Subject: Driverless forklifts for the regional hospital stores

Dear colleagues,

We buy equipment for the public hospitals' regional stores. Night shifts are hard to staff, so we want an autonomous forklift that takes pallets from the floor to the racks and back. We will tender for 150 trucks a year over four years. Our own fitters will maintain them, so wear parts must be standard sizes that several suppliers sell.

Each truck must carry 1,500 kg with its centre 500 mm from the pallet's near face, and lift it 3 m in under 30 s. Our pallets are 800 x 1,200 and 1,000 x 1,200 mm, taken by the short end. They stand side by side, and the truck must also set them down on open floor. Existing attachments need a fork carriage to ISO 2328 class 2A.

The aisles are 3.3 m wide, including 200 mm of manoeuvring margin. Doors limit the truck to 1.2 m wide and 2.4 m high with the forks down. The upper floors allow 2,300 kg for the empty truck. It works indoors on concrete, and must start fully laden on a 5 % slope. We need at least 1.3 m/s empty and 1 m/s laden.

Our docks supply 24 V at up to 150 A through two sprung contacts on the truck's left side, 290 and 360 mm above the floor. A flat battery should be full within 2.5 hours.

People walk in these aisles, so ISO 3691-4 applies. A person on foot must also be able to drive the truck by hand.

The price should stay under EUR 45,000 per truck. The builder is a steel fabricator with two coded welders, and no single forming or casting tool may cost more than EUR 5,000.

Kind regards,
Head of Logistics Purchasing

# The design

**What the aisle and the pallets demand**

Three layouts can carry 1,500 kg at 500 mm. A straddle stacker puts its legs either side of the pallet. Around a 1,000 mm pallet, two 102 mm wheels already make 1,204 mm, over the door limit before any clearance.

A counterbalanced truck keeps the load ahead of its wheels. With a 1,500 mm wheelbase, the tail swings at 1,863 mm about the load axle. A pallet starting 166 mm ahead of that axle has its far corner at 1,455 mm. With the 200 mm margin the aisle becomes 3.52 m, which is too wide.

So the mast moves. It reaches 600 mm forward to set a pallet down 35 mm ahead of the wheel guards, then draws it back over the legs. Retracted, the far corner is at 915 mm and the aisle is 2.98 m.

Between the legs the fork frame has 15 mm to spare on each side, too little for side shift, and forward tilt would bring the fork tips to the floor. The controller therefore frees tilt and side shift only after 150 mm of stage lift, with the forks at 378 mm.

**Keeping the drive wheel on the floor**

With the mast out, the load centre is 666 mm ahead of the load axle. A longer wheelbase would help, but it adds directly to the turning radius. Eight plates, 156 kg in all, stand in the rear corners instead. About 140 mm behind the drive wheel they add 156 x 9.81 x 1,640 / 1,500 = 1.7 kN to it. The estimate is then 3.4 kN on the drive wheel at rated load, with 0.4 kN on each sprung castor.

The load wheels share the rest: 3,600 kg is 35.3 kN, less 4.2 kN at the rear, so 15.6 kN each. Full side shift brings one to about 17 kN. Each runs on two 6210 bearings under a standard 254 x 102 press-on tyre.

**A mast that passes the door**

A single-stage mast for 3 m would not pass a 2.4 m door. Two stages do, and two leaf chains double the inner stage's 1,465 mm. The forks go from 78 to 3,008 mm.

The load stands 771 mm ahead of the mast's centre, a moment of 1,500 x 9.81 x 0.771 = 11.3 kN m. Across two inner channels with a section modulus of 83,800 mm³ each, that is 68 MPa. The rollers govern instead. The carriage's pairs are 355 mm apart, so the load alone presses each roller with 11.3 / 0.355 / 2 = 16 kN on an S355 track. The flanges are 15.9 mm thick.

The legs use similar channel, open inward, so the mast rolls in from the front.

**One pump instead of four screw drives**

Electric screws for lift, reach, tilt and shift would each need a motor, a driver and a brake. The price aim favours one bought 3 kW power pack, with valves that hold the cylinders when shut.

- Lift: two 40 mm plungers have 2,513 mm². The load counts twice through the chains, 29.4 kN or 11.7 MPa. With mast and forks the estimate is 14.5 MPa, against 16 rated. Friction has to fit into the 1.5 MPa between, or the plungers must grow. At 8.5 L/min the forks rise at about 110 mm/s.
- Reach: one 50/30 cylinder gives 20 kN on its weaker, inward stroke. Mast and load, about 2.2 t, need 1.1 kN on the slope plus roller drag.
- Tilt: the load's moment about the shaft is 14.7 kN x 0.728 m = 10.7 kN m. Two 50 mm cylinders, 298 mm below it, give 18.7 kN m.
- Side shift: the slides carry about 86 kN of contact force. At a friction of 0.15 they need 13 kN, and the cylinder gives 23.6 kN.

**Forks, stop and tilt frame**

The forks are bought forgings on a class 2A frame. A steel shoe 64 mm ahead of their shanks stops the pallet and fixes where the 500 mm starts. Welded on, it would block attachments that span the frame's middle, so four M8 screws hold it. The truck pushes no harder than its drive wheel grips, 0.7 x 13 = 9.1 kN. At the shoe's lower edge, 70 mm below the frame, that pulls each upper screw, 94 mm above the frame's lower edge, with 9.1 x 70 / 94 / 2 = 3.4 kN. An M8 screw of class 8.8 bears about 21 kN.

The frame slides on acetal strips round the edges of two 30 x 105 mm bars. Caps milled to drawing would not be a standard wear part, so six like strips are sawn from 30 x 6 mm stock and screwed on, with the heads sunk 1 mm to allow for wear. Two 30 mm arms hang the bars from a 30 mm shaft in PTFE-lined flanged bushes of a catalogue size, 30 x 34 x 26 mm. Their 2 mm flanges would fill the gap to the carriage's sides, so they are let 0.6 mm into the arms. The top hook runs 440 mm, from behind one fork to behind the other, and so stiffens the 20 mm frame.

The forks lock at 262 or 222 mm from the middle. An 800 mm pallet has its outer blocks at 300 mm. Forks at 262 mm would reach 317 mm and hit them, so stores with such pallets use the inner holes.

**Traction and steering in one column**

A vertical 1.6 kW motor drives the 230 mm wheel through 30:1. It gives about 143 N m rated (5.1 x 30 x 0.94) and 358 N m at peak, or 3.1 kN at the tyre. A 5 % slope takes 3,600 x 9.81 x 0.05 = 1.8 kN, which leaves 1.3 kN for rolling and starting. At 3,000 rpm the truck makes 1.2 m/s; empty, it goes on to 1.5 m/s.

Turning the wheel at standstill takes about 0.7 x 13 kN x 26.5 mm = 240 N m. The servo gives 215 N m continuously and 540 N m at peak, enough for the short turn. Its pinion meshes with a 95-tooth ring at 171 mm, so the seats of bearing and servo are milled in one set-up after welding.

**Steel for a fabricator, with small tools**

At 150 a year, castings and press tools do not pay. The chassis is cut plate and rolled channel, jig-drilled and MAG-welded, then powder coated. Ballast is flame-cut plate. Hubs and pins are turned. Only the two ABS top covers need forming tools, and a simple male tool serves each. The tiller head is printed in nylon.

**People in the aisle**

Two corner scanners and one at the tail watch the floor beside and behind the truck, and a foam edge round the rear yields up to 65 mm. With a scanner field muted, 0.3 m/s would need 60 of them to stop, so muted travel keeps to 0.2 m/s, which needs at most 60 x 0.2 / 0.3 = 40 mm. Beside the corner scanners the edge yields only 18 mm, and a muted turn at 0.1 m/s would need 17. It runs at half that speed, which needs at most 9 mm. Tight manoeuvres take longer for it. A safety controller opens two contactors in series, drops the brake and closes the carriage valves. For hand driving, a sprung tiller folds back to free the brake and floats up to stop.

**Hoses and cables across four motions**

Hoses cross the reach stroke in rolling loops, half in a fixed trough and half on a moving tray. Two hoses and one cable go on over pulleys beside the chain sheaves to the carriage. There one valve block and one module serve tilt, shift and sensors. Gantry cables run inside the posts.

**Building and opening it**

Wheels, castors and reach cylinder go on first, power pack and controllers next. The drive unit then drops through the deck from above. Ballast and battery follow, then covers, tiller and gantry. The finished mast rolls in last, and bolted stops close the legs. The top cover parts over the tiller's bridge, so its front half lifts off with the tiller in place.

**Check against the request**

- 1,500 kg at 500 mm: met by calculation; the estimated tipping load is 2,470 kg, to be tested.
- 3 m lift in under 30 s: met as fork height, from 78 to 3,008 mm in 2,930 / 110 = 27 s.
- Pallets: met with the forks in the inner holes; moving them is manual.
- Floor set-down: met, 35 mm ahead of the guards.
- Class 2A carriage: height, lips and drop fit, and the shoe, scanner, housings and grease nipples unscrew for attachments that span the frame's middle; missed for the centre notch that locates attachments, which must be cut into the top bar.
- Aisle 3.3 m: met, 2.98 m.
- Width and height: met, 1,076 and 2,165 mm.
- Mass 2,300 kg: the parts add up to about 2,100 kg, to be weighed; the program's 1,880 kg is only the figure for trucks of this class.
- Slope start: met by calculation with the mast retracted, to be tested; with it out, the 3.4 kN on the drive wheel may not give enough grip, so the controller allows reach-out, and travel with the mast out, only up to a slope of 1 %, which pulls with 3,600 x 9.81 x 0.01 = 0.35 kN. An inclination sensor in the reach encoder measures it.
- Speeds: met with the tail leading, 1.5 and 1.2 m/s; missed with the forks leading, where it keeps to 0.3 m/s until leg-tip scanners allow more.
- 24 V dock: the contact pads cover both heights, but a 24 V LiFePO4 battery fills only at about 28 V. The buyer must say whether the docks give that, or the truck needs a step-up charger, and whether their contacts reach pads 109 mm inside the truck's widest point, or the pads must move outward.
- Charging in 2.5 h: 280 Ah / 150 A = 1.9 h at full current, if the docks reach that voltage, to be tested.
- ISO 3691-4: to be tested.
- Hand driving: met by the tiller with its dead-man switch and the key's manual position.
- Standard wear parts: met for tyres, wheel bearings, mast rollers, chains, tilt bushes and slide strips, which are stock acetal sawn and drilled; not shown for the forks, whose groove and drilled tips are special, so several makers must be found; missed for the hose pulleys and chain sheaves, which are made to drawing. Catalogue mast pulleys must replace them, and their seats have to be worked out to suit.
- Price and tool limit: not costed; both need quotes.
- 150 trucks a year with two coded welders: not shown, the welding hours per truck have to be added up.

Weak spots I do not accept:
- An evenly loaded 1,200 mm pallet has its centre at 600 mm, where the chart allows 1,330 kg. Whether heavier ones occur has to be asked of the buyer; if they do, the mast must be rated for their moment.
- Estimated roller contact stress is 770 MPa, against about 800 MPa that S355 tracks bear. Unless a closer sum confirms those 4 %, the tracks need harder steel or the carriage larger rollers; track wear needs a long test either way.
- With the forks leading no edge stands ahead, and the wheel guards hide the floor before the forks from the safety scanners. The truck keeps to 0.3 m/s there, and the ISO 3691-4 test must show whether that is enough. Safety scanners at the leg tips must watch that floor; their place within the 35 mm set-down gap and the 1.2 m doors has to be worked out.

Open points, not yet in the model that follows:
- Needed before its release: the leg-tip scanners, the carriage's centre notch, and the catalogue hose pulleys and chain sheaves.

design.py (build123d, millimetres) builds the pieces and their assembly, and ends with product, the parts list, where each made piece names the folder of its shop programs. Its other words: bodies: what moves as one, the first standing still; joins: how the copies of a body hold; joints: a tree, each at 0 in the pose drawn; stops: copies that meet at the end of a range; loops: pins that close a linkage; couples: gears, screws, belts and cables; rolls: how it runs on the floor; springs: their two ends; cables: drawn only; order: each copy with the way it comes from, and how far; show: about six seconds of the product at work; along: threaded on before the wire is fixed; bends: pressed aside as the other moves; carries: the load of its use; yearly: how many are made in a year; spec: the ratings, loads, sizes and flows of such a product; drives: what moves each axis; tools: tool points with their payload; unit: two parts of one bought reducer or screw. Part 1 of 6:

FILE: design.py
"""Autonomous reach forklift: 1,500 kg at 500 mm, 3 m lift, 24 V. The forks point to -y; the load axle is at y = 0."""

import math
from functools import cache

from build123d import *


# ---- Travels
REACH = 600  # sets a pallet down ahead of the legs
STAGE_LIFT = 1465  # the chains double it at the forks
TILT_UP, TILT_DOWN = 5, 2
SIDE_SHIFT = 100
STEER = 90
TILLER_TURN, TILLER_FOLD = 90, 105

# ---- Legs and load wheels
TRACK, WHEELBASE = 920, 1500
LOAD_D, LOAD_W, LOAD_HUB_D, LOAD_HUB_W = 254, 102, 165.1, 98  # press-on tyre 10 x 4 x 6 1/2 inch
AXLE_Z = LOAD_D / 2
WHEEL_X = (TRACK - LOAD_W) / 2
RAIL_H, RAIL_W, RAIL_T = 140, 55, 5 / 8 * 25.4
RAIL_X, LEG_TIP = 405, -120
LEG_LOW, LEG_TOP = AXLE_Z - RAIL_H / 2, AXLE_Z + RAIL_H / 2
BEAM_T, BEAM_Y = 40, 142
GUARD_R, GUARD_T, GUARD_ARC, GUARD_LIP, GUARD_CHEEK_T = 133, 5, (20, 145), 32, 6
SPIGOT_D = 24  # locates the load wheels' welded stubs
WHEEL_BEARING, WHEEL_BEARING_AT = (50, 90, 20), (11, 61)  # 6210
CAP_D, CAP_T, CAP_PCD = 150, 3, 124
END_WASHER_T = 6
STOP_T, STOP_SCREWS, BUFFER_H, BUFFER_SQUEEZE = 25, [(-78, -28), (-78, 28)], 20, 3

# ---- Body
BODY_X, BULK_Y, BULK_T, BULK_TOP = 425, 1185, 40, 826
BULK_BACK = BULK_Y + BULK_T
CHEEK_T, CHEEK_END, CHEEK_TOP = 70, 1445, 588
ROOT_T, ROOT_L, ROOT_Z = 40, 205, (70, 245)
TRAY_T, TRAY_Y = 25, 887
TRAY_TOP = LEG_TOP + TRAY_T
DECK_Z, DECK_T, SEAT_DEPTH = 253, 30, 3
DECK_TOP = DECK_Z + DECK_T
SEAT_Z = DECK_TOP - SEAT_DEPTH
SKIRT_X, TAIL, TAIL_R, SKIRT_T = 388, 250, 130, 12  # behind the steering axis
WAIST = CHEEK_END - WHEELBASE
BUMPER_Z, BUMPER_T, EDGE_H = 85, 10, 50
BUMPER_RIM, BUMPER_SHOULDER, EDGE_TRAVEL = 28, 56, 65  # the edge stands its travel proud of the steel at tail, corners and shoulders
EDGE_X, EDGE_HOLE = 538, 7  # ISO 273 coarse for M6: the edge's screws stand up to 840 apart
BUMPER_SCREWS = [(x * s, y) for x, y in ((420, 44), (150, 265), (403, 125)) for s in (-1, 1)]
SCANNER_X, SCANNER_Y, SCANNER_EARS = 475, -2, [(-25, -44), (25, 44)]
TAIL_SCANNER_Y, TONGUE_X, SCAN_SLOT = 235, 54, (215, 147, 199)  # the third scanner looks out through the skirt
SHIELD_X, SHIELD_TOP, SHIELD_T, SHIELD_SLOT, ROOF_L = 520, 210, 4, (462, 163, 183), 85
CASTER_X, CASTER_Y, CASTER_D, CASTER_TRAIL, CASTER_BOLTS = 280, 45, 100, 35, (80, 90)
HOOD_X, HOOD_TAIL, HOOD_R, HOOD_T = 345, 240, 150, 2
TAB, TAB_T = 30, 15
WEIGHT_T, WEIGHT_LAYERS, WEIGHT_RODS, WEIGHT_ROD_L, WEIGHT_ROD_IN = 100, 4, [(215, 185), (290, 105)], 450, 24  # a stack in each rear corner
HOOD_SCREW_Z, HOOD_SCREW_X, HOOD_TOP_SCREW_Z = DECK_TOP + TAB / 2, 150, 790
COVER_WALL, COVER_H, COVER_DOME, COVER_FRONT = 3.6, 26, 69, 1205
DOME_SIZE, DOME_R, DOME_SLOPE = (260, 168), 70, 45
COVER_SCREWS = [(x, y) for x in (-170, 170) for y in (-28, 28)]
COVER_STOP, COVER_KEY, COVER_EYE = (-175, -200), (-60, -215), 68
ISOLATOR_AT, ISOLATOR_EARS, ISOLATOR_OUT, ISOLATOR_KNOB = (125, 765), [(-45, 10), (45, 10)], 55, 50  # (x, z) on the bulkhead
BATTERY_X, BATTERY_Y, BATTERY_L, BATTERY_TOP = 370, 890, 290, 795
BATTERY_FEET = [(s * 388, 1145) for s in (-1, 1)]
LID_T, LID_DROP, LID_SCREWS = 3, 628, [(x, 1195) for x in (-300, 0, 300)]
LID_Y, LID_FOOT_SCREWS, LID_EDGE_SCREWS = TRAY_Y - LID_T, [(x, LEG_TOP + TRAY_T / 2) for x in (-200, 200)], [(x, 505) for x in (-345, 345)]
LAMP_Z, LAMP_STUD = 800, 6
CHARGE_X, CHARGE_END, CHARGE_Z, CHARGE_T = 415, 1080, (228, 418), 3
CHARGE_SCREW_Z, CHARGE_FRONT_X, CHARGE_BACK_Y = (255, 390), 350, 1097
BRUSH_AT, BRUSH_SCREWS, BRUSH_STUDS = (980, 323), [(-68, 0), (68, 0)], [(0, -35), (0, 35)]
BRUSH_WINDOW, CHARGE_PLUG_AT, CHARGE_SOCKET, CHARGE_PLUG_SCREWS = (108, 110), (1000, BRUSH_AT[1]), (20, 40), [(-18, 0), (18, 0)]
HOSE_WINDOW, PLUG_WINDOW = (63, 115, 100, 163), (110, 66)
CLAMP_T, CLAMP_SCREWS, CLAMP_WAYS = 16, [(-10, 0), (10, 0)], [23 + 14 * k for k in range(4)]  # hose clamps
CLAMP_Z, LOOP_X, LOOP_R, LOOP_Y, LOOP_FLOOR = 175, 80, 52, 795, 100  # the hoses' rolling loop under the battery
TROUGH_X, TROUGH_Y, TROUGH_W, TROUGH_T = 56, 680, 50, 5
PLUG_AT = (255, 748)

# ---- Drive unit
DRIVE_D, DRIVE_W, RIM_D, RIM_PCD = 230, 75, 170, 80
BEVEL_RATIO, HELICAL_RATIO, LAYSHAFT_X = 6, 5, -72
MOTOR_SHAFT_D, INPUT_PRESS = 19, 0.02
SLEW_D, SLEW_RACE, SLEW_BORE, SLEW_H, SLEW_PCD, GEAR_PCD, DECK_BORE = 344, 280, 200, 40, 316, 240, 288
GEAR_Z, GEAR_W, MODULE, GEAR_TEETH, PINION_TEETH, BACKLASH = SEAT_Z + SLEW_H + 4, 25, 3, 95, 19, 0.2
PINION_GAP = 2  # the pinion's tooth tips pass so far above the slewing bearing's inner ring
PINION_Y, PINION_Z = MODULE * (GEAR_TEETH + PINION_TEETH) / 2, GEAR_Z + PINION_GAP
PINION_BORE, PINION_HUB, PINION_L, KEY_W, PINION_SCREW_Z = 20, 44, 42, 6, 34
MOTOR_Z, MOTOR_L, MOTOR_PCD, BRAKE_H, BRAKE_PCD, ENCODER_EARS = 330, 215, 176, 55, 112, [(-36, 0), (36, 0)]
PILLAR_H, PILLAR_D, PILLARS, PILLAR_SEAT = 91, 40, [(-85, 195), (85, 195)], (20, 6)
SERVO_PLATE_T, SERVO_PILOT, SERVO_BOLTS = 12, 60, (70, 70)
BRIDGE_X, BRIDGE_W, BRIDGE_T, BRIDGE_FEET = 208, 100, 8, [(x, y) for x in (-262, 262) for y in (-28, 28)]
BRIDGE_TOP = BULK_TOP + COVER_H - COVER_WALL
SWIVEL_BACK, SWIVEL_PLATE, SWIVEL_PLATE_T, SWIVEL_BOLTS, SWIVEL_H = 120, (120, 200), 12, (70, 50), 60  # the tiller stands behind the steering axis
SWIVEL_Y, SWIVEL_Z = WHEELBASE + SWIVEL_BACK, BRIDGE_TOP - BRIDGE_T
SAFETY_Z, SAFETY_CASE, SAFETY_EARS = 560, (95, 180, 50), 198  # the safety controller, on the bridge's near leg
SAFETY_SOCKETS = {name: (28 * (k % 3 - 1), 28 * (2.5 - k // 3)) for k, name in enumerate((
    "brake", "traction encoder", "tiller switch", "key", "cover stop", "near stop", "second contactor", "first contactor", "far stop",
    "drives", "board", "steering encoder", "supply", "reach encoder", "far scanner", "near scanner", "edge", "tail scanner"))}

# ---- Power pack and controllers on the bulkhead, as (x, z)
PACK_AT, PACK_BOLTS = (-245, 535), (160, 44)
VALVES_AT, VALVES_SIZE, VALVES_BOLTS = (-99, 690), (96, 130, 100), [(-36, 54), (36, 54), (0, 0)]
VALVE_COILS, VALVE_SENSOR, COUPLING_L = [(u, v) for v in (24, -28) for u in (-26, 26)], (0, 50), 30
VALVE_PORTS = {  # on its underside, as (across, out from the bulkhead)
    "pump": (30, 52), "tank": (30, 82), "carriage feed": (0, 22), "carriage return": (0, 52), "far lift": (0, 82), "reach in": (-30, 22), "near lift": (-30, 52), "reach out": (-30, 82)}
PANEL_AT, PANEL_SIZE, PANEL_T, PANEL_BOLTS = (141, 515), (376, 390), 10, (210, 366)
PANEL_UNITS = {  # centre on the panel, case (w, h, depth), distance of the two screws
    "Traction controller": ((-32, 85), (160, 140, 70), 158),
    "Pump controller": ((123, 85), (130, 140, 70), 158),
    "Steering driver": ((133, -85), (100, 95, 45), 113),
    "Converter": ((28, -85), (90, 95, 45), 113),
    "Contactor": ((-155, -8), (64, 76, 64), 94),
    "Main fuse": ((-155, 118), (40, 100, 64), 118),
    "Branch fuses": ((-70, -85), (86, 60, 40), 78),
}
CONTACTORS, COIL_SOCKET = [PANEL_UNITS["Contactor"][0], (-155, -128)], (23, 0)
STUDS = {  # thread, count and pitch; a barrier stands between each two, and leaves room for a ring lug 22 wide (M8) or 12 wide (M5)
    "Traction controller": (8, 5, 30), "Pump controller": (8, 4, 30), "Steering driver": (5, 2, 30), "Converter": (5, 2, 30), "Branch fuses": (5, 5, 17),
    "Contactor": (8, 2, 40), "Main fuse": (8, 2, 62)}
UPRIGHT_STUDS = ("Contactor", "Main fuse")

# ---- Tiller
# It parks leaning forward. It drives between 45 and 78 degrees behind upright, with the belly pad 80 to 165 behind the safety edge.
YOKE_Z, YOKE_T, YOKE_GAP, YOKE_SPAN, YOKE_BOLTS = SWIVEL_Z + SWIVEL_H, 6, 62, (-60, 60), [(-22, 0), (22, 0)]
TILLER_PIVOT, TILLER_LEAN, ARM_W, ARM_D, ARM_T, ARM_SPAN = 45, 25, 60, 40, 5, (-20, 238)
ARM_SLOT_W, ARM_SLOT_END = 24, 30  # in the back wall: the cable bends there as the arm folds
YOKE_BAR_D, STOP_LEVERS, PIVOT_PIN_D = 12, (85, 60), 12
SPRING_FOOT, SPRING_EYE, SPRING_D, SPRING_WIRE = (-195, -10), (-42, 22), 26, 2.8  # (y, z) from the pivot, in the yoke and on the arm
SPRING_LUG_T, SPRING_LUG_R = 4, 12
DEAD_MAN_R, DEAD_MAN_ANGLE, DEAD_MAN_D = 70, 61, 8  # the arm covers this switch over the driving range
GRIP_Z, GRIP_W, GRIP_H, GRIP_T, POD_W, POD_T, GRIP_WALL = 198, 376, 178, 34, 112, 66, 3
GRIP_SCREWS, THROTTLE_Z, THROTTLE_SCREWS = [(-15, 20), (15, 20)], 112, [(0, -44), (0, 44)]

# ---- Gantry
POST_W, POST_D, POST_T, POST_X, POST_Y, POST_TOP = 60, 140, 4, 390, 1335, 1930
FOOT_T, FOOT_SCREWS = 12, (-92, 92)
POST_Z = CHEEK_TOP + FOOT_T
POST_PORTS, PORT_D = (690, 730), 25  # cable ports
HEAD_PORTS, POST_STOP_Z = tuple(POST_Z + POST_TOP - z for z in POST_PORTS[::-1]), (POST_Z + POST_TOP) / 2  # the far post stands the other way up
STATION_SIZE, STATION_SCREWS, STATION_PORT = (40, 84, 36), [(0, -32), (0, 32)], 22  # the stop buttons' boxes
HEAD_X, HEAD_T, HEAD_COVER_T, HEAD_LOW, HEAD_TOP, HEAD_GUSSET = POST_X + POST_W / 2, 3, 2, 1566, 1995, 70
HEAD_RIDGE, HEAD_BACK, HEAD_EAVE, HEAD_CHIN, HEAD_NECK = -20, 155, 1952, 1790, 1700  # y from the posts' middle
HEAD_BROW = 30  # the roof is folded down over the front
HEAD_SCREWS_X, HEAD_SCREWS_Z = (-330, 0, 330), (HEAD_LOW + 22, HEAD_EAVE - 22)
AMBER_AT, PROJECTOR_AT, ANTENNA_AT = (118, 1885), (112, 1800), (245, -48)
REAR_PROJECTOR, SOUNDER_AT = (0, 1850), (150, 1860)
NAV_Y, NAV_POST, NAV_Z, NAV_PLATE_T, NAV_BOLTS = 110, 70, 2035, 6, (96, 96)
SCREEN_AT, SCREEN_SIZE, SCREEN_T, SCREEN_BOLTS = (-244, 40, 1381), (232, 184), 5, (75, 75)  # VESA 75
RACK_Z, RACK_SIZE, RACK_T, RACK_GAP, RACK_BOLTS = 1760, (660, 300), 8, 10, (630, 270)
RACK_UNITS = {
    "Navigation computer": ((-200, 20), (190, 130, 55), 148),
    "Radio router": ((-20, 70), (110, 70, 40), 88),
}
BOARD_AT, BOARD_SIZE, BOARD_T, BOARD_BOLTS, BOARD_GAP = (60, -65), (150, 100), 1.6, (140, 90), 12
BOARD_PLUGS = {
    **{name: (16 * k - 56, 36) for k, name in enumerate(("computer", "near projector", "near amber", "sounder", "router", "rear projector", "far amber", "far projector"))},
    **{name: (24 * k - 52, -36) for k, name in enumerate(("spot lamp", "supply", "mast", "safety"))},
}

# ---- Reach carriage and mast; y from the middle of the uprights
MAST_X, MAST_Y, MAST_LOW, OUTER_TOP, INNER_TOP = 310, 705, 67, 1965, 1970
UPRIGHT_W, INNER_H, INNER_LOW, STAGE_GAP = 47, 4.75 * 25.4, 57, 3  # the inner mast runs beside the outer one's flanges, and only its rollers touch them
INNER_X = MAST_X - UPRIGHT_W - STAGE_GAP
ROLLER_W, BIG_ROLLER, SMALL_ROLLER = 30, (107.7, 64, 40), (88.4, 56, 35)  # outside, hub, bore
ROLLER_SEAT, ROLLER_GAP, ROLLER_FLAT = 20, 1, 2  # a flat on the seat keeps the side roller square to the travel
STAGE_SHANK, CARRIAGE_SHANK, STUB_GROOVE = 48, 40, 10  # the mast's stubs pass through their plates, and are groove-welded flush from behind
REACH_T, REACH_TOP, REACH_ROLLERS = 25, 187, (-35, 409)
STAGE_ROLLERS, CARRIAGE_ROLLERS = (125, 455), (100, 455)
TIE_T, TOP_TIE_T, CHAIN_TIE_T, FOOT_TIE_X, TIE_X, TIE_FRONT, TIE_BACK = 20, 25, 50, 338, 345, 83, 163
MAST_TIE_Z, CHAIN_TIE_TOP = 700, 1730
LIFT_X, LIFT_Y, LIFT_D = 292, 117, 60
LIFT_PORT, LIFT_PORT_TURN = (73, 55, 30), 16  # the elbow: out from the barrel's axis, its height, and the height of its mouth
LIFT_TEST = (-38, 0, 90)  # the seat of the test coupling, on the barrel's outer side
SADDLE_D, STRAP_T, STRAP_W, STRAP_SCREWS = LIFT_D + 2, 8, 30, [(-42, 0), (42, 0)]  # the barrels go into the ties from behind
FOOT_TIE_TOP = REACH_TOP + TIE_T
REAR_TIE_Y, REAR_TIE_T = (250, 390), 25
KEEL_X, KEEL_T, LOOP_TRAY_T = 35, 15, 4
RAM_Y, RAM_Z, RAM_BOLTS, RAM_PIN_D, RAM_KEYWAY = -50, 115, (66, 66), 25, (32, 50)
BIG_CLIP, SHIFT_CLIP, SMALL_CLIP = (19, 37, 1.75), (12, 23, 1.3), (10, 20, 1.2)  # DIN 6799: groove, outside, thickness
CLIP_PLAY = 0.15  # a groove is so much wider than its clip
INNER_TIE_Z, INNER_TIE_X, INNER_TIE_H, INNER_TIE_T = (290, 1710), 236, 120, 15
CROWN_X, CROWN_BACK = 335, 158
CHAIN_X, SHEAVE_Y, SHEAVE_Z, SHEAVE_PD, SHEAVE_D, SHEAVE_W, SHEAVE_GROOVE = 172, 77, 1908, 100, 112, 32, 24.5
CHAIN_PITCH, CHAIN_LINKS = 5 / 8 * 25.4, 111  # leaf chain BL544
ANCHOR_PIN, ANCHOR_TOP, ANCHOR_SHANK, ADJUSTER_SHANK = 38, 47, 42, 160
OVERRUN, UNDERRUN = 5, 15  # the carriage hangs on its chains so far from its stops
SHEAVE_BEARING, HANGER_T, HANGER_GAP, HANGER_R = (25, 62, 25.4), 12, 36, 30  # 3305
HOSE_X, PULLEY_W, STRAND_HOLE = 121, 40, 25
MAST_BOX, MAST_BOX_Z, MAST_BOX_T, MAST_BOX_RIM = (125, 110), (283, 766), 2, 36
BOX_PORT, BOX_PORT_D = (70, 0), 44
MAST_BOX_SCREWS, MAST_LID_SCREWS, MAST_MODULE_Z = (350, 700), (301, 748), 525
MAST_MODULE, MAST_SOCKETS = ((0, 0), (70, 150, 40), 168), [(u, -25) for u in (-22, 0, 22)]
WIRE_UNIT_AT, WIRE_UNIT_EARS = (-20, 325), [(0, -42), (0, 42)]
REACH_UNIT_AT, WIRE_OUT = (-236, 1150), 20
REACH_LEAD_AT = (REACH_UNIT_AT[0] - 65, LEG_TOP - WIRE_OUT)

# ---- Carriages and forks
SIDE_X, SIDE_T, SIDE_BACK, SIDE_TOE, CROSS_T = 190, 20, 48, 110, 25
PIVOT_Y, PIVOT_Z, PIVOT_D, PIVOT_R, BUSH_D = -43, 520, 30, 38, 34
BUSH_L, BUSH_FLANGE, BUSH_SINK = 26, (42, 2), 0.6  # a catalogue size; its flange is let into the arm
SHELF_Z, CROSS_Z = 302, (165, 254)
SHELF_TOP = SHELF_Z + SIDE_T
TILT_X, TILT_Z, TILT_BOLTS, TILT_W, TILT_L = 105, 222, (54, 54), 72, 76
PLUNGER_D, CROSS_PIN_D, LUG_T, LUG_OUT = 45, 20, 15, 20
ARM_X, TILT_ARM_T, ARM_NECK_R = 158, 30, 20
FORK_Y, FORK_Z, FORK_X, FORK_L, FORK_W, FORK_T, FORK_TIP_T, FORK_H = 498, 78, 262, 1070, 110, 40, 32, 478
FORK_GROOVE, GROOVE_TIP_Z, GROOVE_TOP, POTTING_T = (6, 8), -22, 390, 3.5
NOSE_L, NOSE_TIP_W, NOSE_EYE_Z = 120, 68, -18
NOSE_SCREWS, NOSE_PINS, NOSE_PIN = [(-21, -11), (21, -11)], [(-41, -11), (41, -11)], (10, 30)  # the screws pull above the middle, the pins bear the shear
FRAME_X, FRAME_T, FRAME_LOW, FRAME_H = 335, 20, 114, 407  # ISO 2328 class 2A
LIP_W, LIP_ANGLE = 16, 20  # ISO 2328 class 2
FRAME_Y, FRAME_TOP = FORK_Y + FORK_T, FRAME_LOW + FRAME_H
FRAME_BACK = FRAME_Y + FRAME_T
FRAME_WINDOW, LOCK_HOLES = (160, 235, 385), [s * (FORK_X - 40 * k) for s in (-1, 1) for k in range(2)]
HOOK_W, HOOK_L, HOOK_H, HOOK_DROP, HOOK_PLAY = 80, 38, 35, 12, 1
# The strips' screws stand off the middle: the side strips are turned end for end, and so their screws pass those of the edge
CAP_WALL, CAP_H, BAR_T, BAR_H, BAR_X, BAR_Z, CAP_SCREWS = 6, 30, 30, 105, 252, (165, 470), (-205, 10, 225)
SLIDER_X, SLIDER_W, SLIDER_WEB, SLIDER_D, SLIDER_BEVEL, SLIDE_PLAY, SLIDE_RISE = 82, 140, 24, 58, 8, 0.5, 2
TOP_HOOK_W = 440  # in one length, it backs the frame's top bar from fork to fork
BAR_Y = FRAME_BACK + SLIDE_PLAY + CAP_WALL
SHIFT_Y, SHIFT_Z, SHIFT_BORE, SHIFT_ROD, SHIFT_D = FRAME_BACK + 34, 304, 50, 25, 60
SHIFT_EYE, SHIFT_PIN_D, SHIFT_ROD_X = (44, 14), 17, 300  # spherical plain bearings GE17 at both ends
SHIFT_LUG_OUT, SHIFT_LUG_T, SHIFT_LUG_H, SHIFT_LUG_GAP = SHIFT_Y - FRAME_BACK, 12, 56, 15
SHIFT_BARREL_X = SHIFT_LUG_OUT - ARM_X
NIPPLES = [(-158, 216), (158, 216)]
SHOE_X, SHOE_T, SHOE_OUT, SHOE_Z, SHOE_TOP = 62, 10, 104, (44, 138), 230  # the pallet's stop; y from the fork frame's face
SHOE_FOOT_W, SHOE_FOOT_LOW, SHOE_SCREW_Z = 34, 140, (162, 208)
SHOE_SLOT, PALLET_SWITCH_AT = (44, 62, 86), (-35, 112)
REST_X, REST_TOP, REST_KNEE, REST_FOOT, REST_T, REST_W = 463, 1000, 520, (310, 400), 8, 40
REST_Y, REST_SCREWS, REST_RAIL_Z, REST_RAIL, REST_PITCH = FRAME_Y + 2, [(FRAME_T / 2, 322), (FRAME_T / 2, 378)], 707, 30, 131
SHEET_T, TUBE_T, RIM_T = 3, 3, 1.5
GUARD_BOX, GUARD_Z, GUARD_SCREWS = (102, 98), (140, 438), (166, 424)
CAMERA_BOX, CAMERA_Z, CAMERA_SCREWS = (108, 50), (440, 605), (458, 494)
BOX_SCREW_X, RIM_SCREWS = 120, [(-70, 424), (70, 424)]
CAMERA_BOLTS, LOW_SCANNER_SCREWS = [(-22, 0), (22, 0)], [(-32, 165), (32, 165)]
VALVE_PLATE_X, VALVE_PLATE_T, VALVE_PLATE_TOP = 92, 10, 494  # stands on the shelf, and carries the carriage's valves and module, at (x, z)
SEAT_VALVES_AT, SEAT_VALVES_SIZE, SEAT_VALVES_BOLTS = (-46, 393), (88, 130, 56), [(0, 20), (0, -26)]
SEAT_COILS, SEAT_SENSOR = [(u, v) for v in (42, -2) for u in (-22, 22)], (22, 28)
SEAT_PORTS = {  # elbows, as (across, up, out): their foot, their corner and their mouth
    "feed": [(-44, -40, 14), (-68, -40, 14), (-68, -15, 14)], "return": [(-44, -40, 42), (-82, -40, 42), (-82, -15, 42)], "tilt": [(-26, -48, 56), (-26, -48, 74), (-42, -48, 74)],
    "shift out": [(0, -48, 56), (0, -48, 74), (0, -73, 74)], "shift in": [(26, -48, 56), (26, -48, 74), (26, -73, 74)]}
MODULE_AT, CARRIAGE_MODULE, MODULE_INLET = (48, 410), ((0, 0), (80, 134, 35), 152), [(40, -50, 14), (66, -50, 14), (66, -27, 14)]
MODULE_SOCKETS, M12_PLUG = {name: (26 * (k % 3 - 1), 26 * (2 - k // 3)) for k, name in enumerate((
    "tilt up", "tilt down", "pressure", "near fork", "pallet scanner", "camera", "shift out", "pallet switch", "far fork", "shift in", "shift position", "tilt position"))}, (15, 38)

HAND_BREAK, MILLED_BREAK = 0.3, 0.4  # on the cut edges that a hand meets; those that a mill or the tumbler breaks are drawn square
PITCH = {3: 0.5, 4: 0.7, 5: 0.8, 6: 1, 8: 1.25, 10: 1.5, 12: 1.75, 16: 2}
CLEAR = {3: 3.4, 4: 4.5, 5: 5.5, 6: 6.6, 8: 9, 10: 11, 12: 13.5, 16: 17.5}
STANDOFF_HOLE, CLINCH_HOLE = {3: 4.2, 5: 7.1}, {5: 6.4, 6: 8.7}
SIDES = (1, -1)
WAY = {"x": Vector(1, 0, 0), "y": Vector(0, 1, 0), "z": Vector(0, 0, 1)}
CUT = Mode.SUBTRACT


# ---- Sketches and features. Across "x" a sketch has (y, z), across "y" (x, z), across "z" (x, y).
def across(axis, at):
    return {"x": Plane.YZ.offset(at), "y": Plane.XZ.offset(-at), "z": Plane.XY.offset(at)}[axis]


def outline(axis, at, corners):
    """A polygon; a third number at a corner is its radius."""
    with BuildSketch(across(axis, at)) as sketch:
        Polygon(*[c[:2] for c in corners], align=None)
        for u, v, radius in (c for c in corners if len(c) > 2 and c[2]):
            fillet(sketch.vertices().sort_by_distance((u, v, 0))[0], radius)
    return sketch.sketch


def inset(sketch, by):
    face = sketch.face()
    return Face(face.outer_wire().offset_2d(-by)) if by else face


def circles(axis, at, centres, d):
    with BuildSketch(across(axis, at)) as sketch:
        with Locations(*centres):
            Circle(d / 2)
    return sketch.sketch


def prism(axis, corners, start, end, mode=Mode.ADD):
    extrude(outline(axis, start, corners), end - start, dir=WAY[axis], mode=mode)


def bosses(axis, centres, d, start, end, mode=Mode.ADD):
    extrude(circles(axis, start, centres, d), end - start, dir=WAY[axis], mode=mode)


def holes(axis, centres, d, start, end):
    bosses(axis, centres, d, start, end, CUT)


def cones(axis, centres, d0, d1, start, end):
    """Countersinks, lead-in chamfers and drill points."""
    with Locations(*[Plane(across(axis, start).from_local_coords(c), z_dir=WAY[axis] * (end - start)) for c in centres]):
        Cone(d0 / 2, d1 / 2, abs(end - start), align=(Align.CENTER, Align.CENTER, Align.MIN), mode=CUT)


def blind(axis, centres, size, start, depth):
    """Blind tapped holes: the thread, and the core hole three pitches further."""
    core, floor = size - PITCH[size], start + depth + math.copysign(3 * PITCH[size], depth)
    holes(axis, centres, size, start, start + depth)
    holes(axis, centres, core, start, floor)
    cones(axis, centres, core, 0, floor, floor + math.copysign(0.3 * core, depth))


def spout(start, end, d):
    """A boss, pipe or plug between two points."""
    way = Vector(end) - Vector(start)
    with Locations(Plane(start, z_dir=way)):
        Cylinder(d / 2, way.length, align=(Align.CENTER, Align.CENTER, Align.MIN))


def elbow(foot, corner, mouth, d=19):
    spout(foot, Vector(corner) + (Vector(corner) - Vector(foot)).normalized() * (d / 2), d)
    spout(corner, mouth, d - 3)


def turned(profile):
    revolve(outline("y", 0, profile), Axis.Z)


def rect(u0, u1, v0, v1, radius=0):
    return [(u0, v0, radius), (u1, v0, radius), (u1, v1, radius), (u0, v1, radius)]


def centred(w, h, radius=0):
    return rect(-w / 2, w / 2, -h / 2, h / 2, radius)


def mirrored(half):
    return [*half, *((-u, *rest) for u, *rest in reversed(half) if u)]


def grid(pitches, centre=(0, 0)):
    return [(centre[0] + i * pitches[0] / 2, centre[1] + j * pitches[1] / 2) for i in (-1, 1) for j in (-1, 1)]


def polar(radius, degrees):
    return radius * math.cos(math.radians(degrees)), radius * math.sin(math.radians(degrees))


def circle_of(count, pcd, first=0):
    return [polar(pcd / 2, first + 360 * k / count) for k in range(count)]


def shifted(points, by):
    return [(u + by[0], v + by[1], *rest) for u, v, *rest in points]


def folded(path, t, radius):
    """The section of a bent sheet: one face follows the path, and the metal lies to its left."""
    points = [Vector(*p) for p in path]
    ways = [(b - a).normalized() for a, b in zip(points, points[1:])]
    near, far = [], []
    for point, before, after in zip(points, [ways[0], *ways], [*ways, ways[-1]]):
        turn, other = before.cross(after).Z, point + Vector(0, 0, t).cross(before + after) / (1 + before.dot(after))
        radii = (0, 0) if abs(turn) < 1e-9 else (radius + t, radius) if turn > 0 else (radius, radius + t)
        near.append((point.X, point.Y, radii[0]))
        far.append((other.X, other.Y, radii[1]))
    return near + far[::-1]


def dressed(blank, t):
    """A sheet with its outline and slots broken on both faces. That is done by hand with a flap wheel, in the flat."""
    narrow = lambda face: 2 * face.area < t * sum(edge.length for edge in face.edges())
    with BuildPart() as sheet:
        add(blank)
        cut, skin = (set(sheet.faces().filter_by(narrow, reverse=other).edges()) for other in (False, True))
        chamfer([edge for edge in sheet.edges() if edge in cut and edge in skin and not edge.is_closed], HAND_BREAK)
    return sheet.part


def filed(faces):
    """Breaks the edges of sawn ends, which is done by hand."""
    chamfer(faces.edges(), HAND_BREAK)


def channel(h, w, t):
    """The web's back lies on u = 0, the flanges point to -u."""
    return [(0, -h / 2), (0, h / 2), (-w, h / 2), (-w, h / 2 - t), (-t, h / 2 - t), (-t, t - h / 2), (-w, t - h / 2), (-w, -h / 2)]


def ring(bore, outside, start, end, edge=0.5):
    a, b = bore / 2, outside / 2
    return [(a + edge, start), (b - edge, start), (b, start + edge), (b, end - edge), (b - edge, end), (a + edge, end), (a, end - edge), (a, start + edge)]


def teeth(count, first):
    """An involute spur gear with a tooth at the angle first."""
    pitch_r, root_r, tip_r = MODULE * count / 2, MODULE * (count / 2 - 1.25), MODULE * (count / 2 + 1)
    base_r = pitch_r * math.cos(math.radians(20))
    involute = lambda r: math.degrees(math.tan(a := math.acos(min(base_r / r, 1))) - a)
    half = lambda r: math.degrees((math.pi * MODULE - 2 * BACKLASH) / 4 / pitch_r) + involute(pitch_r) - involute(r)
    start_r = max(base_r, root_r + 0.3 * MODULE)
    flank = [(r, half(r)) for r in (start_r, (start_r + tip_r) / 2, tip_r)]
    foot = half(start_r) + math.degrees(0.17 * MODULE / root_r)
    up, down = [polar(r, -a) for r, a in flank], [polar(r, a) for r, a in flank[::-1]]
    with BuildLine() as tooth:
        Line(polar(root_r, -foot), up[0])
        ThreePointArc(*up)
        Line(up[-1], down[0])
        ThreePointArc(*down)
        Polyline(down[-1], polar(root_r, foot), polar(root_r, 360 / count - foot))
    return Face(Wire([edge.rotate(Axis.Z, first + 360 * k / count) for k in range(count) for edge in tooth.edges()]))


def ears(span):
    return [(0, -span / 2), (0, span / 2)]


def unit_screws(units):
    return [p for centre, _, span in units.values() for p in shifted(ears(span), centre)]


# ---- Legs and load wheels
def make_leg_rail():
    with BuildPart() as rail:
        prism("y", channel(RAIL_H, RAIL_W, RAIL_T), LEG_TIP, BULK_Y)
        filed(rail.faces().sort_by(Axis.Y)[:1])
        holes("x", [(0, 0)], SPIGOT_D, -RAIL_T, 0)
        holes("x", STOP_SCREWS, 12, -RAIL_T, 0)
    return rail.part


def make_leg_beam():
    with BuildPart() as beam:
        prism("x", [(0, -RAIL_H / 2, 10), (BULK_Y - BEAM_Y, -RAIL_H / 2), (BULK_Y - BEAM_Y, RAIL_H / 2), (0, RAIL_H / 2, 10)], 0, BEAM_T)
    return beam.part


def make_guard_cheek():
    with BuildPart() as cheek:
        bosses("x", [(0, 0)], 2 * (GUARD_R + GUARD_T), 0, GUARD_CHEEK_T)
        prism("x", rect(-112, 112, RAIL_H / 2, LOAD_D), 0, GUARD_CHEEK_T, Mode.INTERSECT)
    return cheek.part


def make_wheel_guard():
    rear, front = GUARD_ARC
    with BuildPart() as guard:
        with BuildSketch(Plane.YZ):
            with BuildLine():
                inner, outer = (CenterArc((0, 0), r, rear, front - rear) for r in (GUARD_R, GUARD_R + GUARD_T))
                lip = Vector(*polar(GUARD_LIP, front + 90))
                Polyline(inner @ 1, inner @ 1 + lip, outer @ 1 + lip, outer @ 1)
                Line(inner @ 0, outer @ 0)
            make_face()
        extrude(amount=WHEEL_X + LOAD_W - RAIL_X, dir=WAY["x"])
    return guard.part


STUB_SEAT = (WHEEL_X - RAIL_X + WHEEL_BEARING_AT[0], WHEEL_X - RAIL_X + WHEEL_BEARING_AT[1] + WHEEL_BEARING[2] - 0.5)


def make_stub_axle():
    spigot, seat, (start, end) = SPIGOT_D / 2 - 0.1, WHEEL_BEARING[0] / 2 - 0.01, STUB_SEAT
    with BuildPart() as stub:
        turned([(0, -12), (spigot - 1, -12), (spigot, -11), (spigot, 0), (39, 0), (39, 10), (29, 10), (29, start), (seat, start), (seat, end - 1), (seat - 1, end), (0, end)])
        blind("z", [(0, 0)], 16, end, -32)
    return stub.part


def make_load_hub():
    out, seat, rib = LOAD_HUB_D / 2 + 0.04, WHEEL_BEARING[1] / 2 - 0.01, WHEEL_BEARING[1] / 2 - 4
    first, second = WHEEL_BEARING_AT[0] + WHEEL_BEARING[2], WHEEL_BEARING_AT[1]
    with BuildPart() as hub:
        turned([(55, 0), (out - 1, 0), (out, 1), (out, LOAD_HUB_W - 1), (out - 1, LOAD_HUB_W), (seat + 1, LOAD_HUB_W), (seat, LOAD_HUB_W - 1), (seat, second),
                (rib, second), (rib, first), (seat, first), (seat, 10), (seat + 1, 9), (55, 9)])
        blind("z", circle_of(3, CAP_PCD, 50), 6, LOAD_HUB_W, -12)
    return hub.part


def make_bearing_spacer():
    with BuildPart() as spacer:
        turned(ring(WHEEL_BEARING[0] + 0.4, 58, 0, WHEEL_BEARING_AT[1] - WHEEL_BEARING_AT[0] - WHEEL_BEARING[2]))
    return spacer.part


def make_axle_washer():
    with BuildPart() as washer:
        bosses("z", [(0, 0)], 60, 0, END_WASHER_T)
        holes("z", [(0, 0)], CLEAR[16], 0, END_WASHER_T)
    return washer.part


def make_hub_cap():
    with BuildPart() as cap:
        bosses("z", [(0, 0)], CAP_D, 0, CAP_T)
        holes("z", circle_of(3, CAP_PCD, 50), CLEAR[6], 0, CAP_T)
    return cap.part


STOP_FACE = math.floor(MAST_Y + REACH_ROLLERS[0] - REACH - BIG_ROLLER[0] / 2) - BUFFER_H + BUFFER_SQUEEZE


def make_reach_stop():
    with BuildPart() as stop:
        prism("x", rect(-102, STOP_FACE, -50, 50, 6), 0, STOP_T)
        holes("x", STOP_SCREWS, CLEAR[12], 0, STOP_T)
        blind("y", [(STOP_T / 2, 0)], 6, STOP_FACE, -14)
    return stop.part


# ---- Body
BUFFER_X = RAIL_X - RAIL_T - STOP_T / 2


def make_bulkhead():
    left, right, low, high = HOSE_WINDOW
    with BuildPart() as bulkhead:
        prism("y", mirrored([(BODY_X, LEG_LOW), (BODY_X, BULK_TOP, 25)]), 0, BULK_T)
        for side in SIDES:
            prism("y", rect(side * left, side * right, low, high, 8), 0, BULK_T, CUT)
        prism("y", shifted(centred(*PLUG_WINDOW, 20), PLUG_AT), 0, BULK_T, CUT)
        holes("y", [(0, RAM_Z)], LIFT_D + 4, 0, BULK_T)
        prism("y", mirrored([(RAM_KEYWAY[0] / 2, RAM_Z), (RAM_KEYWAY[0] / 2, RAM_Z + RAM_KEYWAY[1], 6)]), 0, BULK_T, CUT)  # passes the reach cylinder's ports and pipe
        holes("y", [(0, LAMP_Z + LAMP_STUD), REACH_LEAD_AT], 14, 0, BULK_T)  # for the lamp's and the reach encoder's leads
        blind("y", grid(RAM_BOLTS, (0, RAM_Z)), 12, 0, 24)
        blind("y", [(side * BUFFER_X, AXLE_Z) for side in SIDES], 6, 0, 14)
        blind("y", grid(PACK_BOLTS, PACK_AT), 10, BULK_T, -22)
        blind("y", [p for side in SIDES for p in shifted(CLAMP_SCREWS, (side * LOOP_X, CLAMP_Z))] + shifted(ISOLATOR_EARS, ISOLATOR_AT), 6, BULK_T, -12)
        blind("y", shifted(VALVES_BOLTS, VALVES_AT) + grid(PANEL_BOLTS, PANEL_AT), 8, BULK_T, -16)
        blind("z", shifted(LID_SCREWS, (0, -BULK_Y)), 6, BULK_TOP, -14)
    return bulkhead.part


def cheek_blank():
    with BuildPart() as cheek:
        prism("x", rect(BULK_BACK - POST_Y, CHEEK_END - POST_Y, LEG_LOW, CHEEK_TOP), -CHEEK_T / 2, CHEEK_T / 2)
        blind("z", [(0, y) for y in FOOT_SCREWS], 12, CHEEK_TOP, -26)
    return cheek.part


def make_cheek():
    return dressed(cheek_blank(), CHEEK_T)


def make_leg_root():
    low, high = ROOT_Z
    with BuildPart() as root:
        prism("x", [(0, low), (ROOT_L, low, 20), (ROOT_L, high, 30), (0, high, 10)], 0, ROOT_T)
    return root.part


REACH_UNIT_SCREWS = shifted([(v, u) for u, v in WIRE_UNIT_EARS], REACH_UNIT_AT)


def make_battery_tray():
    with BuildPart() as tray:
        prism("z", mirrored([(RAIL_X + 15, 0, 15), (RAIL_X + 15, BULK_Y - TRAY_Y)]), 0, TRAY_T)
        holes("z", shifted(BATTERY_FEET, (0, -TRAY_Y)), 12, 0, TRAY_T)
        holes("z", shifted(REACH_UNIT_SCREWS, (0, -TRAY_Y)), 5, 0, TRAY_T)
        blind("y", shifted(LID_FOOT_SCREWS, (0, -LEG_TOP)), 6, 0, 12)
    return tray.part


TAIL_EARS = [(-v, TAIL_SCANNER_Y + u) for u, v in SCANNER_EARS]
SLEW_SEAT_D, DECK_ACCESS_D = SLEW_D + 0.1, 18


def deck_blank():
    inner, front = BODY_X - CHEEK_T, BULK_BACK - WHEELBASE
    with BuildPart() as blank:
        prism("z", mirrored([(inner, front), (inner, WAIST), (SKIRT_X, WAIST), (SKIRT_X, TAIL, TAIL_R)]), 0, DECK_T)
        holes("z", [(0, 0)], DECK_BORE, 0, DECK_T)
        prism("z", rect(-160, 290, front + 35, front + 85, 24), 0, DECK_T, CUT)
        holes("z", circle_of(8, SLEW_PCD, 22.5) + BRIDGE_FEET, 10, 0, DECK_T)
        holes("z", [p for side in SIDES for p in grid(CASTER_BOLTS, (side * CASTER_X, CASTER_Y))], 10, 0, DECK_T)
        holes("z", PILLARS, 12, 0, DECK_T)
        holes("z", mirrored(WEIGHT_RODS), 16, 0, DECK_T)
        holes("z", TAIL_EARS[:1], DECK_ACCESS_D, 0, DECK_T)  # for the driver, to the tail scanner's inner screw
    return blank.part


def make_deck():  # its seats locate the slewing bearing and the servo's pillars, and so the steering gears' mesh
    (seat, deep), blank = PILLAR_SEAT, deck_blank()
    with BuildPart() as deck:
        add(blank)
        holes("z", [(0, 0)], SLEW_SEAT_D, DECK_T - SEAT_DEPTH, DECK_T)
        holes("z", PILLARS, seat, DECK_T - deep, DECK_T)
        cones("z", [(0, 0)], SLEW_SEAT_D + 1, SLEW_SEAT_D, DECK_T, DECK_T - 0.5)
        cones("z", PILLARS, seat + 1, seat, DECK_T, DECK_T - 0.5)
    return deck.part


def make_counterweight():  # keeps the drive wheel loaded with the mast out
    side, tail = HOOD_X - 10, HOOD_TAIL - 10
    with BuildPart() as weight:
        prism("z", [(145, 112, 10), (174, 68, 10), (side, 68, 10), (side, tail, HOOD_R - 10), (178, tail, 10), (145, 197, 10)], 0, WEIGHT_T)
        holes("z", WEIGHT_RODS, CLEAR[16], 0, WEIGHT_T)
    return weight.part


SCANNER_PORT, EDGE_PORT = (SCANNER_Y - 20, 135), (SKIRT_X + BUMPER_RIM, 20)
BUMPER_X, BUMPER_TAIL, BUMPER_R = SKIRT_X + BUMPER_RIM, TAIL + BUMPER_RIM, TAIL_R + BUMPER_RIM


def skirt_blank():
    (half, low, high), pocket = SCAN_SLOT, TONGUE_X + 2
    with BuildPart() as skirt:
        prism("z", folded(mirrored([(SKIRT_X, WAIST), (SKIRT_X, TAIL)]), SKIRT_T, TAIL_R - SKIRT_T), LEG_LOW, DECK_Z)
        holes("x", [SCANNER_PORT], PORT_D, -SKIRT_X, SKIRT_X)
        prism("y", mirrored([(pocket, BUMPER_Z), (pocket, low, 6), (half, low, 12), (half, high, 12), (pocket, high, 6), (pocket, SHIELD_TOP + 4, 6)]),
            TAIL - SKIRT_T, TAIL, CUT)
    return skirt.part


def make_skirt():
    return dressed(skirt_blank(), SKIRT_T)


def make_bumper_plate():
    with BuildPart() as plate:
        prism("z", mirrored([(SHIELD_X, WAIST), (SHIELD_X, BUMPER_SHOULDER, 15), (BUMPER_X, BUMPER_SHOULDER, 20), (BUMPER_X, BUMPER_TAIL, BUMPER_R)]), 0, BUMPER_T)
        prism("z", mirrored([(SKIRT_X, WAIST - 10), (SKIRT_X, TAIL, TAIL_R)]), 0, BUMPER_T, CUT)
        prism("z", mirrored([(TONGUE_X, TAIL_SCANNER_Y - 40, 8), (TONGUE_X, TAIL)]), 0, BUMPER_T)  # carries the tail scanner
        holes("z", BUMPER_SCREWS, EDGE_HOLE, 0, BUMPER_T)
        holes("z", [(side * (SCANNER_X + u), SCANNER_Y + side * v) for side in SIDES for u, v in SCANNER_EARS] + TAIL_EARS, 5, 0, BUMPER_T)
        holes("z", [EDGE_PORT], 14, 0, BUMPER_T)
    return plate.part


def make_corner_shield():  # the scanner looks ahead through a slot
    neck, low, high = SHIELD_SLOT
    with BuildPart() as shield:
        prism("y", [(BODY_X + 2, BUMPER_Z), (SHIELD_X, BUMPER_Z), (SHIELD_X, low, 3), (neck, low, 5), (neck, high, 5), (SHIELD_X, high, 3), (SHIELD_X, SHIELD_TOP),
            (BODY_X + 2, SHIELD_TOP)], -SHIELD_T / 2, SHIELD_T / 2)
    return shield.part


def make_corner_roof():
    front = WAIST - SHIELD_T
    with BuildPart() as roof:
        prism("z", [(SKIRT_X, WAIST + 1), (BODY_X + 2, WAIST + 1), (BODY_X + 2, front), (SHIELD_X, front), (SHIELD_X, WAIST + ROOF_L, 15), (SKIRT_X, WAIST + ROOF_L)],
            -SHIELD_T / 2, SHIELD_T / 2)
        holes("z", [(SCANNER_X + side * SCANNER_EARS[0][0], SCANNER_Y + SCANNER_EARS[0][1]) for side in SIDES], 14, -SHIELD_T, SHIELD_T)  # for the driver
    return roof.part


def make_hose_trough():  # carries the fixed half of the hoses' rolling loop
    with BuildPart() as trough:
        prism("y", [(0, 0), (TROUGH_W, 0), (TROUGH_W, TROUGH_T), (TROUGH_T, TROUGH_T), (TROUGH_T, TROUGH_W), (0, TROUGH_W)], TROUGH_Y - BULK_Y, 0)
    return trough.part


def make_hood_tab():
    with BuildPart() as tab:
        prism("z", centred(TAB, TAB), -TAB_T, 0)
        holes("z", [(0, 0)], 6, -TAB_T, 0)
    return tab.part


HOOD_SIDE_SCREWS = [(BULK_BACK - WHEELBASE + TAB / 2, HOOD_TOP_SCREW_Z), (CASTER_Y, HOOD_SCREW_Z)]


def hood_blank():
    front = BULK_BACK - WHEELBASE + 2
    with BuildPart() as hood:
        prism("z", folded(mirrored([(HOOD_X, front), (HOOD_X, HOOD_TAIL)]), HOOD_T, HOOD_R - HOOD_T), DECK_TOP + 1, BULK_TOP)
        prism("x", [(front - 5, POST_PORTS[0] - 25), (POST_Y - WHEELBASE + 30, POST_PORTS[0] - 25, 20), (POST_Y - WHEELBASE + 30, POST_PORTS[1] + 25, 20),
            (front - 5, POST_PORTS[1] + 25)], -HOOD_X, HOOD_X, CUT)
        holes("x", HOOD_SIDE_SCREWS, CLEAR[6], -HOOD_X, HOOD_X)
        holes("y", [(side * HOOD_SCREW_X, HOOD_SCREW_Z) for side in SIDES], CLEAR[6], HOOD_TAIL - HOOD_T, HOOD_TAIL)
        with BuildSketch(across("y", HOOD_TAIL)):  # air in below, out above
            with Locations((0, 400), (0, 720)), GridLocations(150, 18, 2, 5):
                SlotOverall(130, 7)
        extrude(amount=-HOOD_T, dir=WAY["y"], mode=CUT)
    return hood.part


def make_hood():
    return dressed(hood_blank(), HOOD_T)

@cache
def cover_body(wall):
    """The top cover's outside, or with a wall the room inside it."""
    edge, foot = wall / math.cos(math.radians(30)), wall * math.tan(math.radians(DOME_SLOPE / 2))
    with BuildPart() as body:
        extrude(outline("z", 0, mirrored([(HOOD_X + 1 - edge, COVER_FRONT - WHEELBASE + edge, 40 - edge),
            (HOOD_X + 1 - edge, HOOD_TAIL + 1 - edge, HOOD_R + 1 - edge)])), COVER_H - wall, dir=WAY["z"], taper=30)
        fillet(body.edges().group_by(Axis.Z)[-1], 22 - wall)
        dome = shifted(centred(DOME_SIZE[0] - 2 * foot, DOME_SIZE[1] - 2 * foot, DOME_R - foot), (0, SWIVEL_BACK))
        extrude(outline("z", COVER_H - wall, dome), COVER_DOME - COVER_H, dir=WAY["z"], taper=90 - DOME_SLOPE)
        fillet(body.faces().filter_by(Plane.XY).sort_by(Axis.Z)[1].inner_wires()[0].edges(), 15 + wall)
        fillet(body.edges().group_by(Axis.Z)[-1], 12 - wall)
    return body.part


ISOLATOR_EYE, ISOLATOR_EYE_D = (ISOLATOR_AT[0], BULK_BACK + ISOLATOR_OUT - WHEELBASE), ISOLATOR_KNOB + 4


def cover_half(way, switches, eye, eye_d):
    """The cover parts over the bridge, so that the front half comes off with the tiller in place."""
    outside, room = cover_body(0), cover_body(COVER_WALL)
    with BuildPart() as cover:
        add(outside)
        add(room, mode=CUT)
        split(bisect_by=Plane.XY.offset(0.5))  # clears the hood
        split(bisect_by=Plane((0, 0.5 * way, 0), z_dir=(0, way, 0)))
        holes("z", [eye], eye_d, 0, COVER_DOME)
        holes("z", [p for p in COVER_SCREWS if p[1] * way > 0], CLEAR[6], 0, COVER_DOME)
        if switches:
            holes("z", switches, 22.5, 0, COVER_DOME)
    return cover.part


def make_top_cover():
    return cover_half(-1, [COVER_STOP, COVER_KEY], ISOLATOR_EYE, ISOLATOR_EYE_D)


def make_rear_cover():
    return cover_half(1, [], (0, SWIVEL_BACK), COVER_EYE)


def battery_lid_blank():
    with BuildPart() as lid:
        prism("x", folded([(COVER_FRONT - 1 - LID_Y, LID_T), (0, LID_T), (0, -LID_DROP)], LID_T, 4), -BATTERY_X - 2, BATTERY_X + 2)
        for side in SIDES:
            prism("y", rect(side * (CHARGE_FRONT_X - 20), side * 2 * BATTERY_X, -2 * LID_DROP, CHARGE_Z[1] + 8 - BULK_TOP, 10), 0, LID_T, CUT)
        holes("z", shifted(LID_SCREWS, (0, -LID_Y)), CLEAR[6], 0, LID_T)
        holes("y", shifted(LID_FOOT_SCREWS + LID_EDGE_SCREWS, (0, -BULK_TOP)), CLEAR[8], 0, LID_T)
        holes("y", [(0, LAMP_Z + LAMP_STUD - BULK_TOP)], CLEAR[12], 0, LID_T)
    return lid.part


def make_battery_lid():
    return dressed(battery_lid_blank(), LID_T)


def make_charge_box():
    front = BATTERY_Y - CHARGE_T
    with BuildPart() as box:
        prism("z", folded([(CHARGE_FRONT_X - 14, front), (CHARGE_X, front), (CHARGE_X, CHARGE_END), (BATTERY_X + CHARGE_T, CHARGE_END),
            (BATTERY_X + CHARGE_T, CHARGE_BACK_Y + 14)], CHARGE_T, CHARGE_T), *CHARGE_Z)
        holes("y", [(CHARGE_FRONT_X, z) for z in CHARGE_SCREW_Z], CLEAR[6], front, BATTERY_Y)
        holes("x", [(CHARGE_BACK_Y, z) for z in CHARGE_SCREW_Z], CLEAR[6], BATTERY_X, BATTERY_X + CHARGE_T)
        holes("x", shifted(BRUSH_SCREWS, BRUSH_AT), CLINCH_HOLE[6], CHARGE_X - CHARGE_T, CHARGE_X)
        prism("x", shifted(centred(*BRUSH_WINDOW, 10), BRUSH_AT), CHARGE_X - CHARGE_T, CHARGE_X, CUT)  # the charge plug goes in here, and the brush plate shuts it
    return box.part


def make_charge_box_top():
    with BuildPart() as top:
        prism("z", rect(BATTERY_X + 1, CHARGE_X, BATTERY_Y - CHARGE_T, CHARGE_END, 2 * CHARGE_T), 0, CHARGE_T)
    return top.part


PANEL_SCREWS = unit_screws(PANEL_UNITS) + shifted(ears(PANEL_UNITS["Contactor"][2]), CONTACTORS[1])


def make_controller_panel():
    with BuildPart() as panel:
        prism("z", centred(*PANEL_SIZE, 8), 0, PANEL_T)
        holes("z", grid(PANEL_BOLTS), CLEAR[8], 0, PANEL_T)
        holes("z", PANEL_SCREWS, 5, 0, PANEL_T)
    return panel.part


# ---- Drive unit
RIM_WEB = (8, 22)


def make_drive_rim():
    out, half, (inner, outer) = RIM_D / 2 + 0.04, DRIVE_W / 2, RIM_WEB
    with BuildPart() as rim:
        turned([(70, -half), (out - 1, -half), (out, 1 - half), (out, half - 1), (out - 1, half), (70, half), (68, outer), (22.5, outer), (22.5, inner + 1),
            (23.5, inner), (66, inner)])
        holes("z", circle_of(5, RIM_PCD), CLEAR[10], inner, outer)
    return rim.part


def make_steering_gear():
    with BuildPart() as gear:
        extrude(teeth(GEAR_TEETH, 90), GEAR_W, dir=WAY["z"])
        holes("z", [(0, 0)], SLEW_BORE, 0, GEAR_W)
        cones("z", [(0, 0)], SLEW_BORE + 2, SLEW_BORE, 0, 1)
        holes("z", circle_of(8, GEAR_PCD), CLEAR[10], 0, GEAR_W)
    return gear.part


KEYWAY_TO = PINION_BORE / 2 + 2.8  # DIN 6885


def make_steering_pinion():
    with BuildPart() as pinion:
        extrude(teeth(PINION_TEETH, 90), GEAR_W + 2, dir=WAY["z"])
        bosses("z", [(0, 0)], PINION_HUB, GEAR_W + 2, PINION_L)
        holes("z", [(0, 0)], PINION_BORE, 0, PINION_L)
        cones("z", [(0, 0)], PINION_BORE + 1, PINION_BORE, PINION_L, PINION_L - 0.5)
        prism("z", rect(0, KEYWAY_TO, -KEY_W / 2, KEY_W / 2), 0, PINION_L, CUT)
        holes("y", [(0, PINION_SCREW_Z)], 6, 0, PINION_HUB)
    return pinion.part


def make_servo_pillar():
    bore, out, spigot, end = CLEAR[12] / 2, PILLAR_D / 2, PILLAR_SEAT[0] / 2 - 0.01, PILLAR_SEAT[1] - 1
    half = [(bore, 0.5 - end), (bore + 0.5, -end), (spigot - 0.5, -end), (spigot, 0.5 - end), (spigot, 0), (out - 0.5, 0), (out, 0.5)]
    with BuildPart() as pillar:
        turned([*half, *((r, PILLAR_H - z) for r, z in reversed(half))])
    return pillar.part


PLATE_PILLARS = shifted(PILLARS, (0, -PINION_Y))


def servo_plate_blank():
    with BuildPart() as blank:
        prism("z", mirrored([(52, -48, 10), (110, 4, 15), (110, 48, 15)]), 0, SERVO_PLATE_T)
        holes("z", [(0, 0)], SERVO_PILOT, 0, SERVO_PLATE_T)
        holes("z", grid(SERVO_BOLTS), 6, 0, SERVO_PLATE_T)
        holes("z", PLATE_PILLARS, CLEAR[12], 0, SERVO_PLATE_T)
    return blank.part


def make_servo_plate():
    (seat, deep), blank = PILLAR_SEAT, servo_plate_blank()
    with BuildPart() as plate:
        add(blank)
        holes("z", PLATE_PILLARS, seat, 0, deep)
        cones("z", PLATE_PILLARS, seat + 1, seat, 0, 0.5)
        cones("z", [(0, 0)], SERVO_PILOT + 1, SERVO_PILOT, SERVO_PLATE_T, SERVO_PLATE_T - 0.5)
    return plate.part


# ---- Tiller
BRIDGE_PATH, BRIDGE_R = mirrored([(282, BRIDGE_T), (BRIDGE_X, BRIDGE_T), (BRIDGE_X, BRIDGE_TOP - DECK_TOP)]), 12
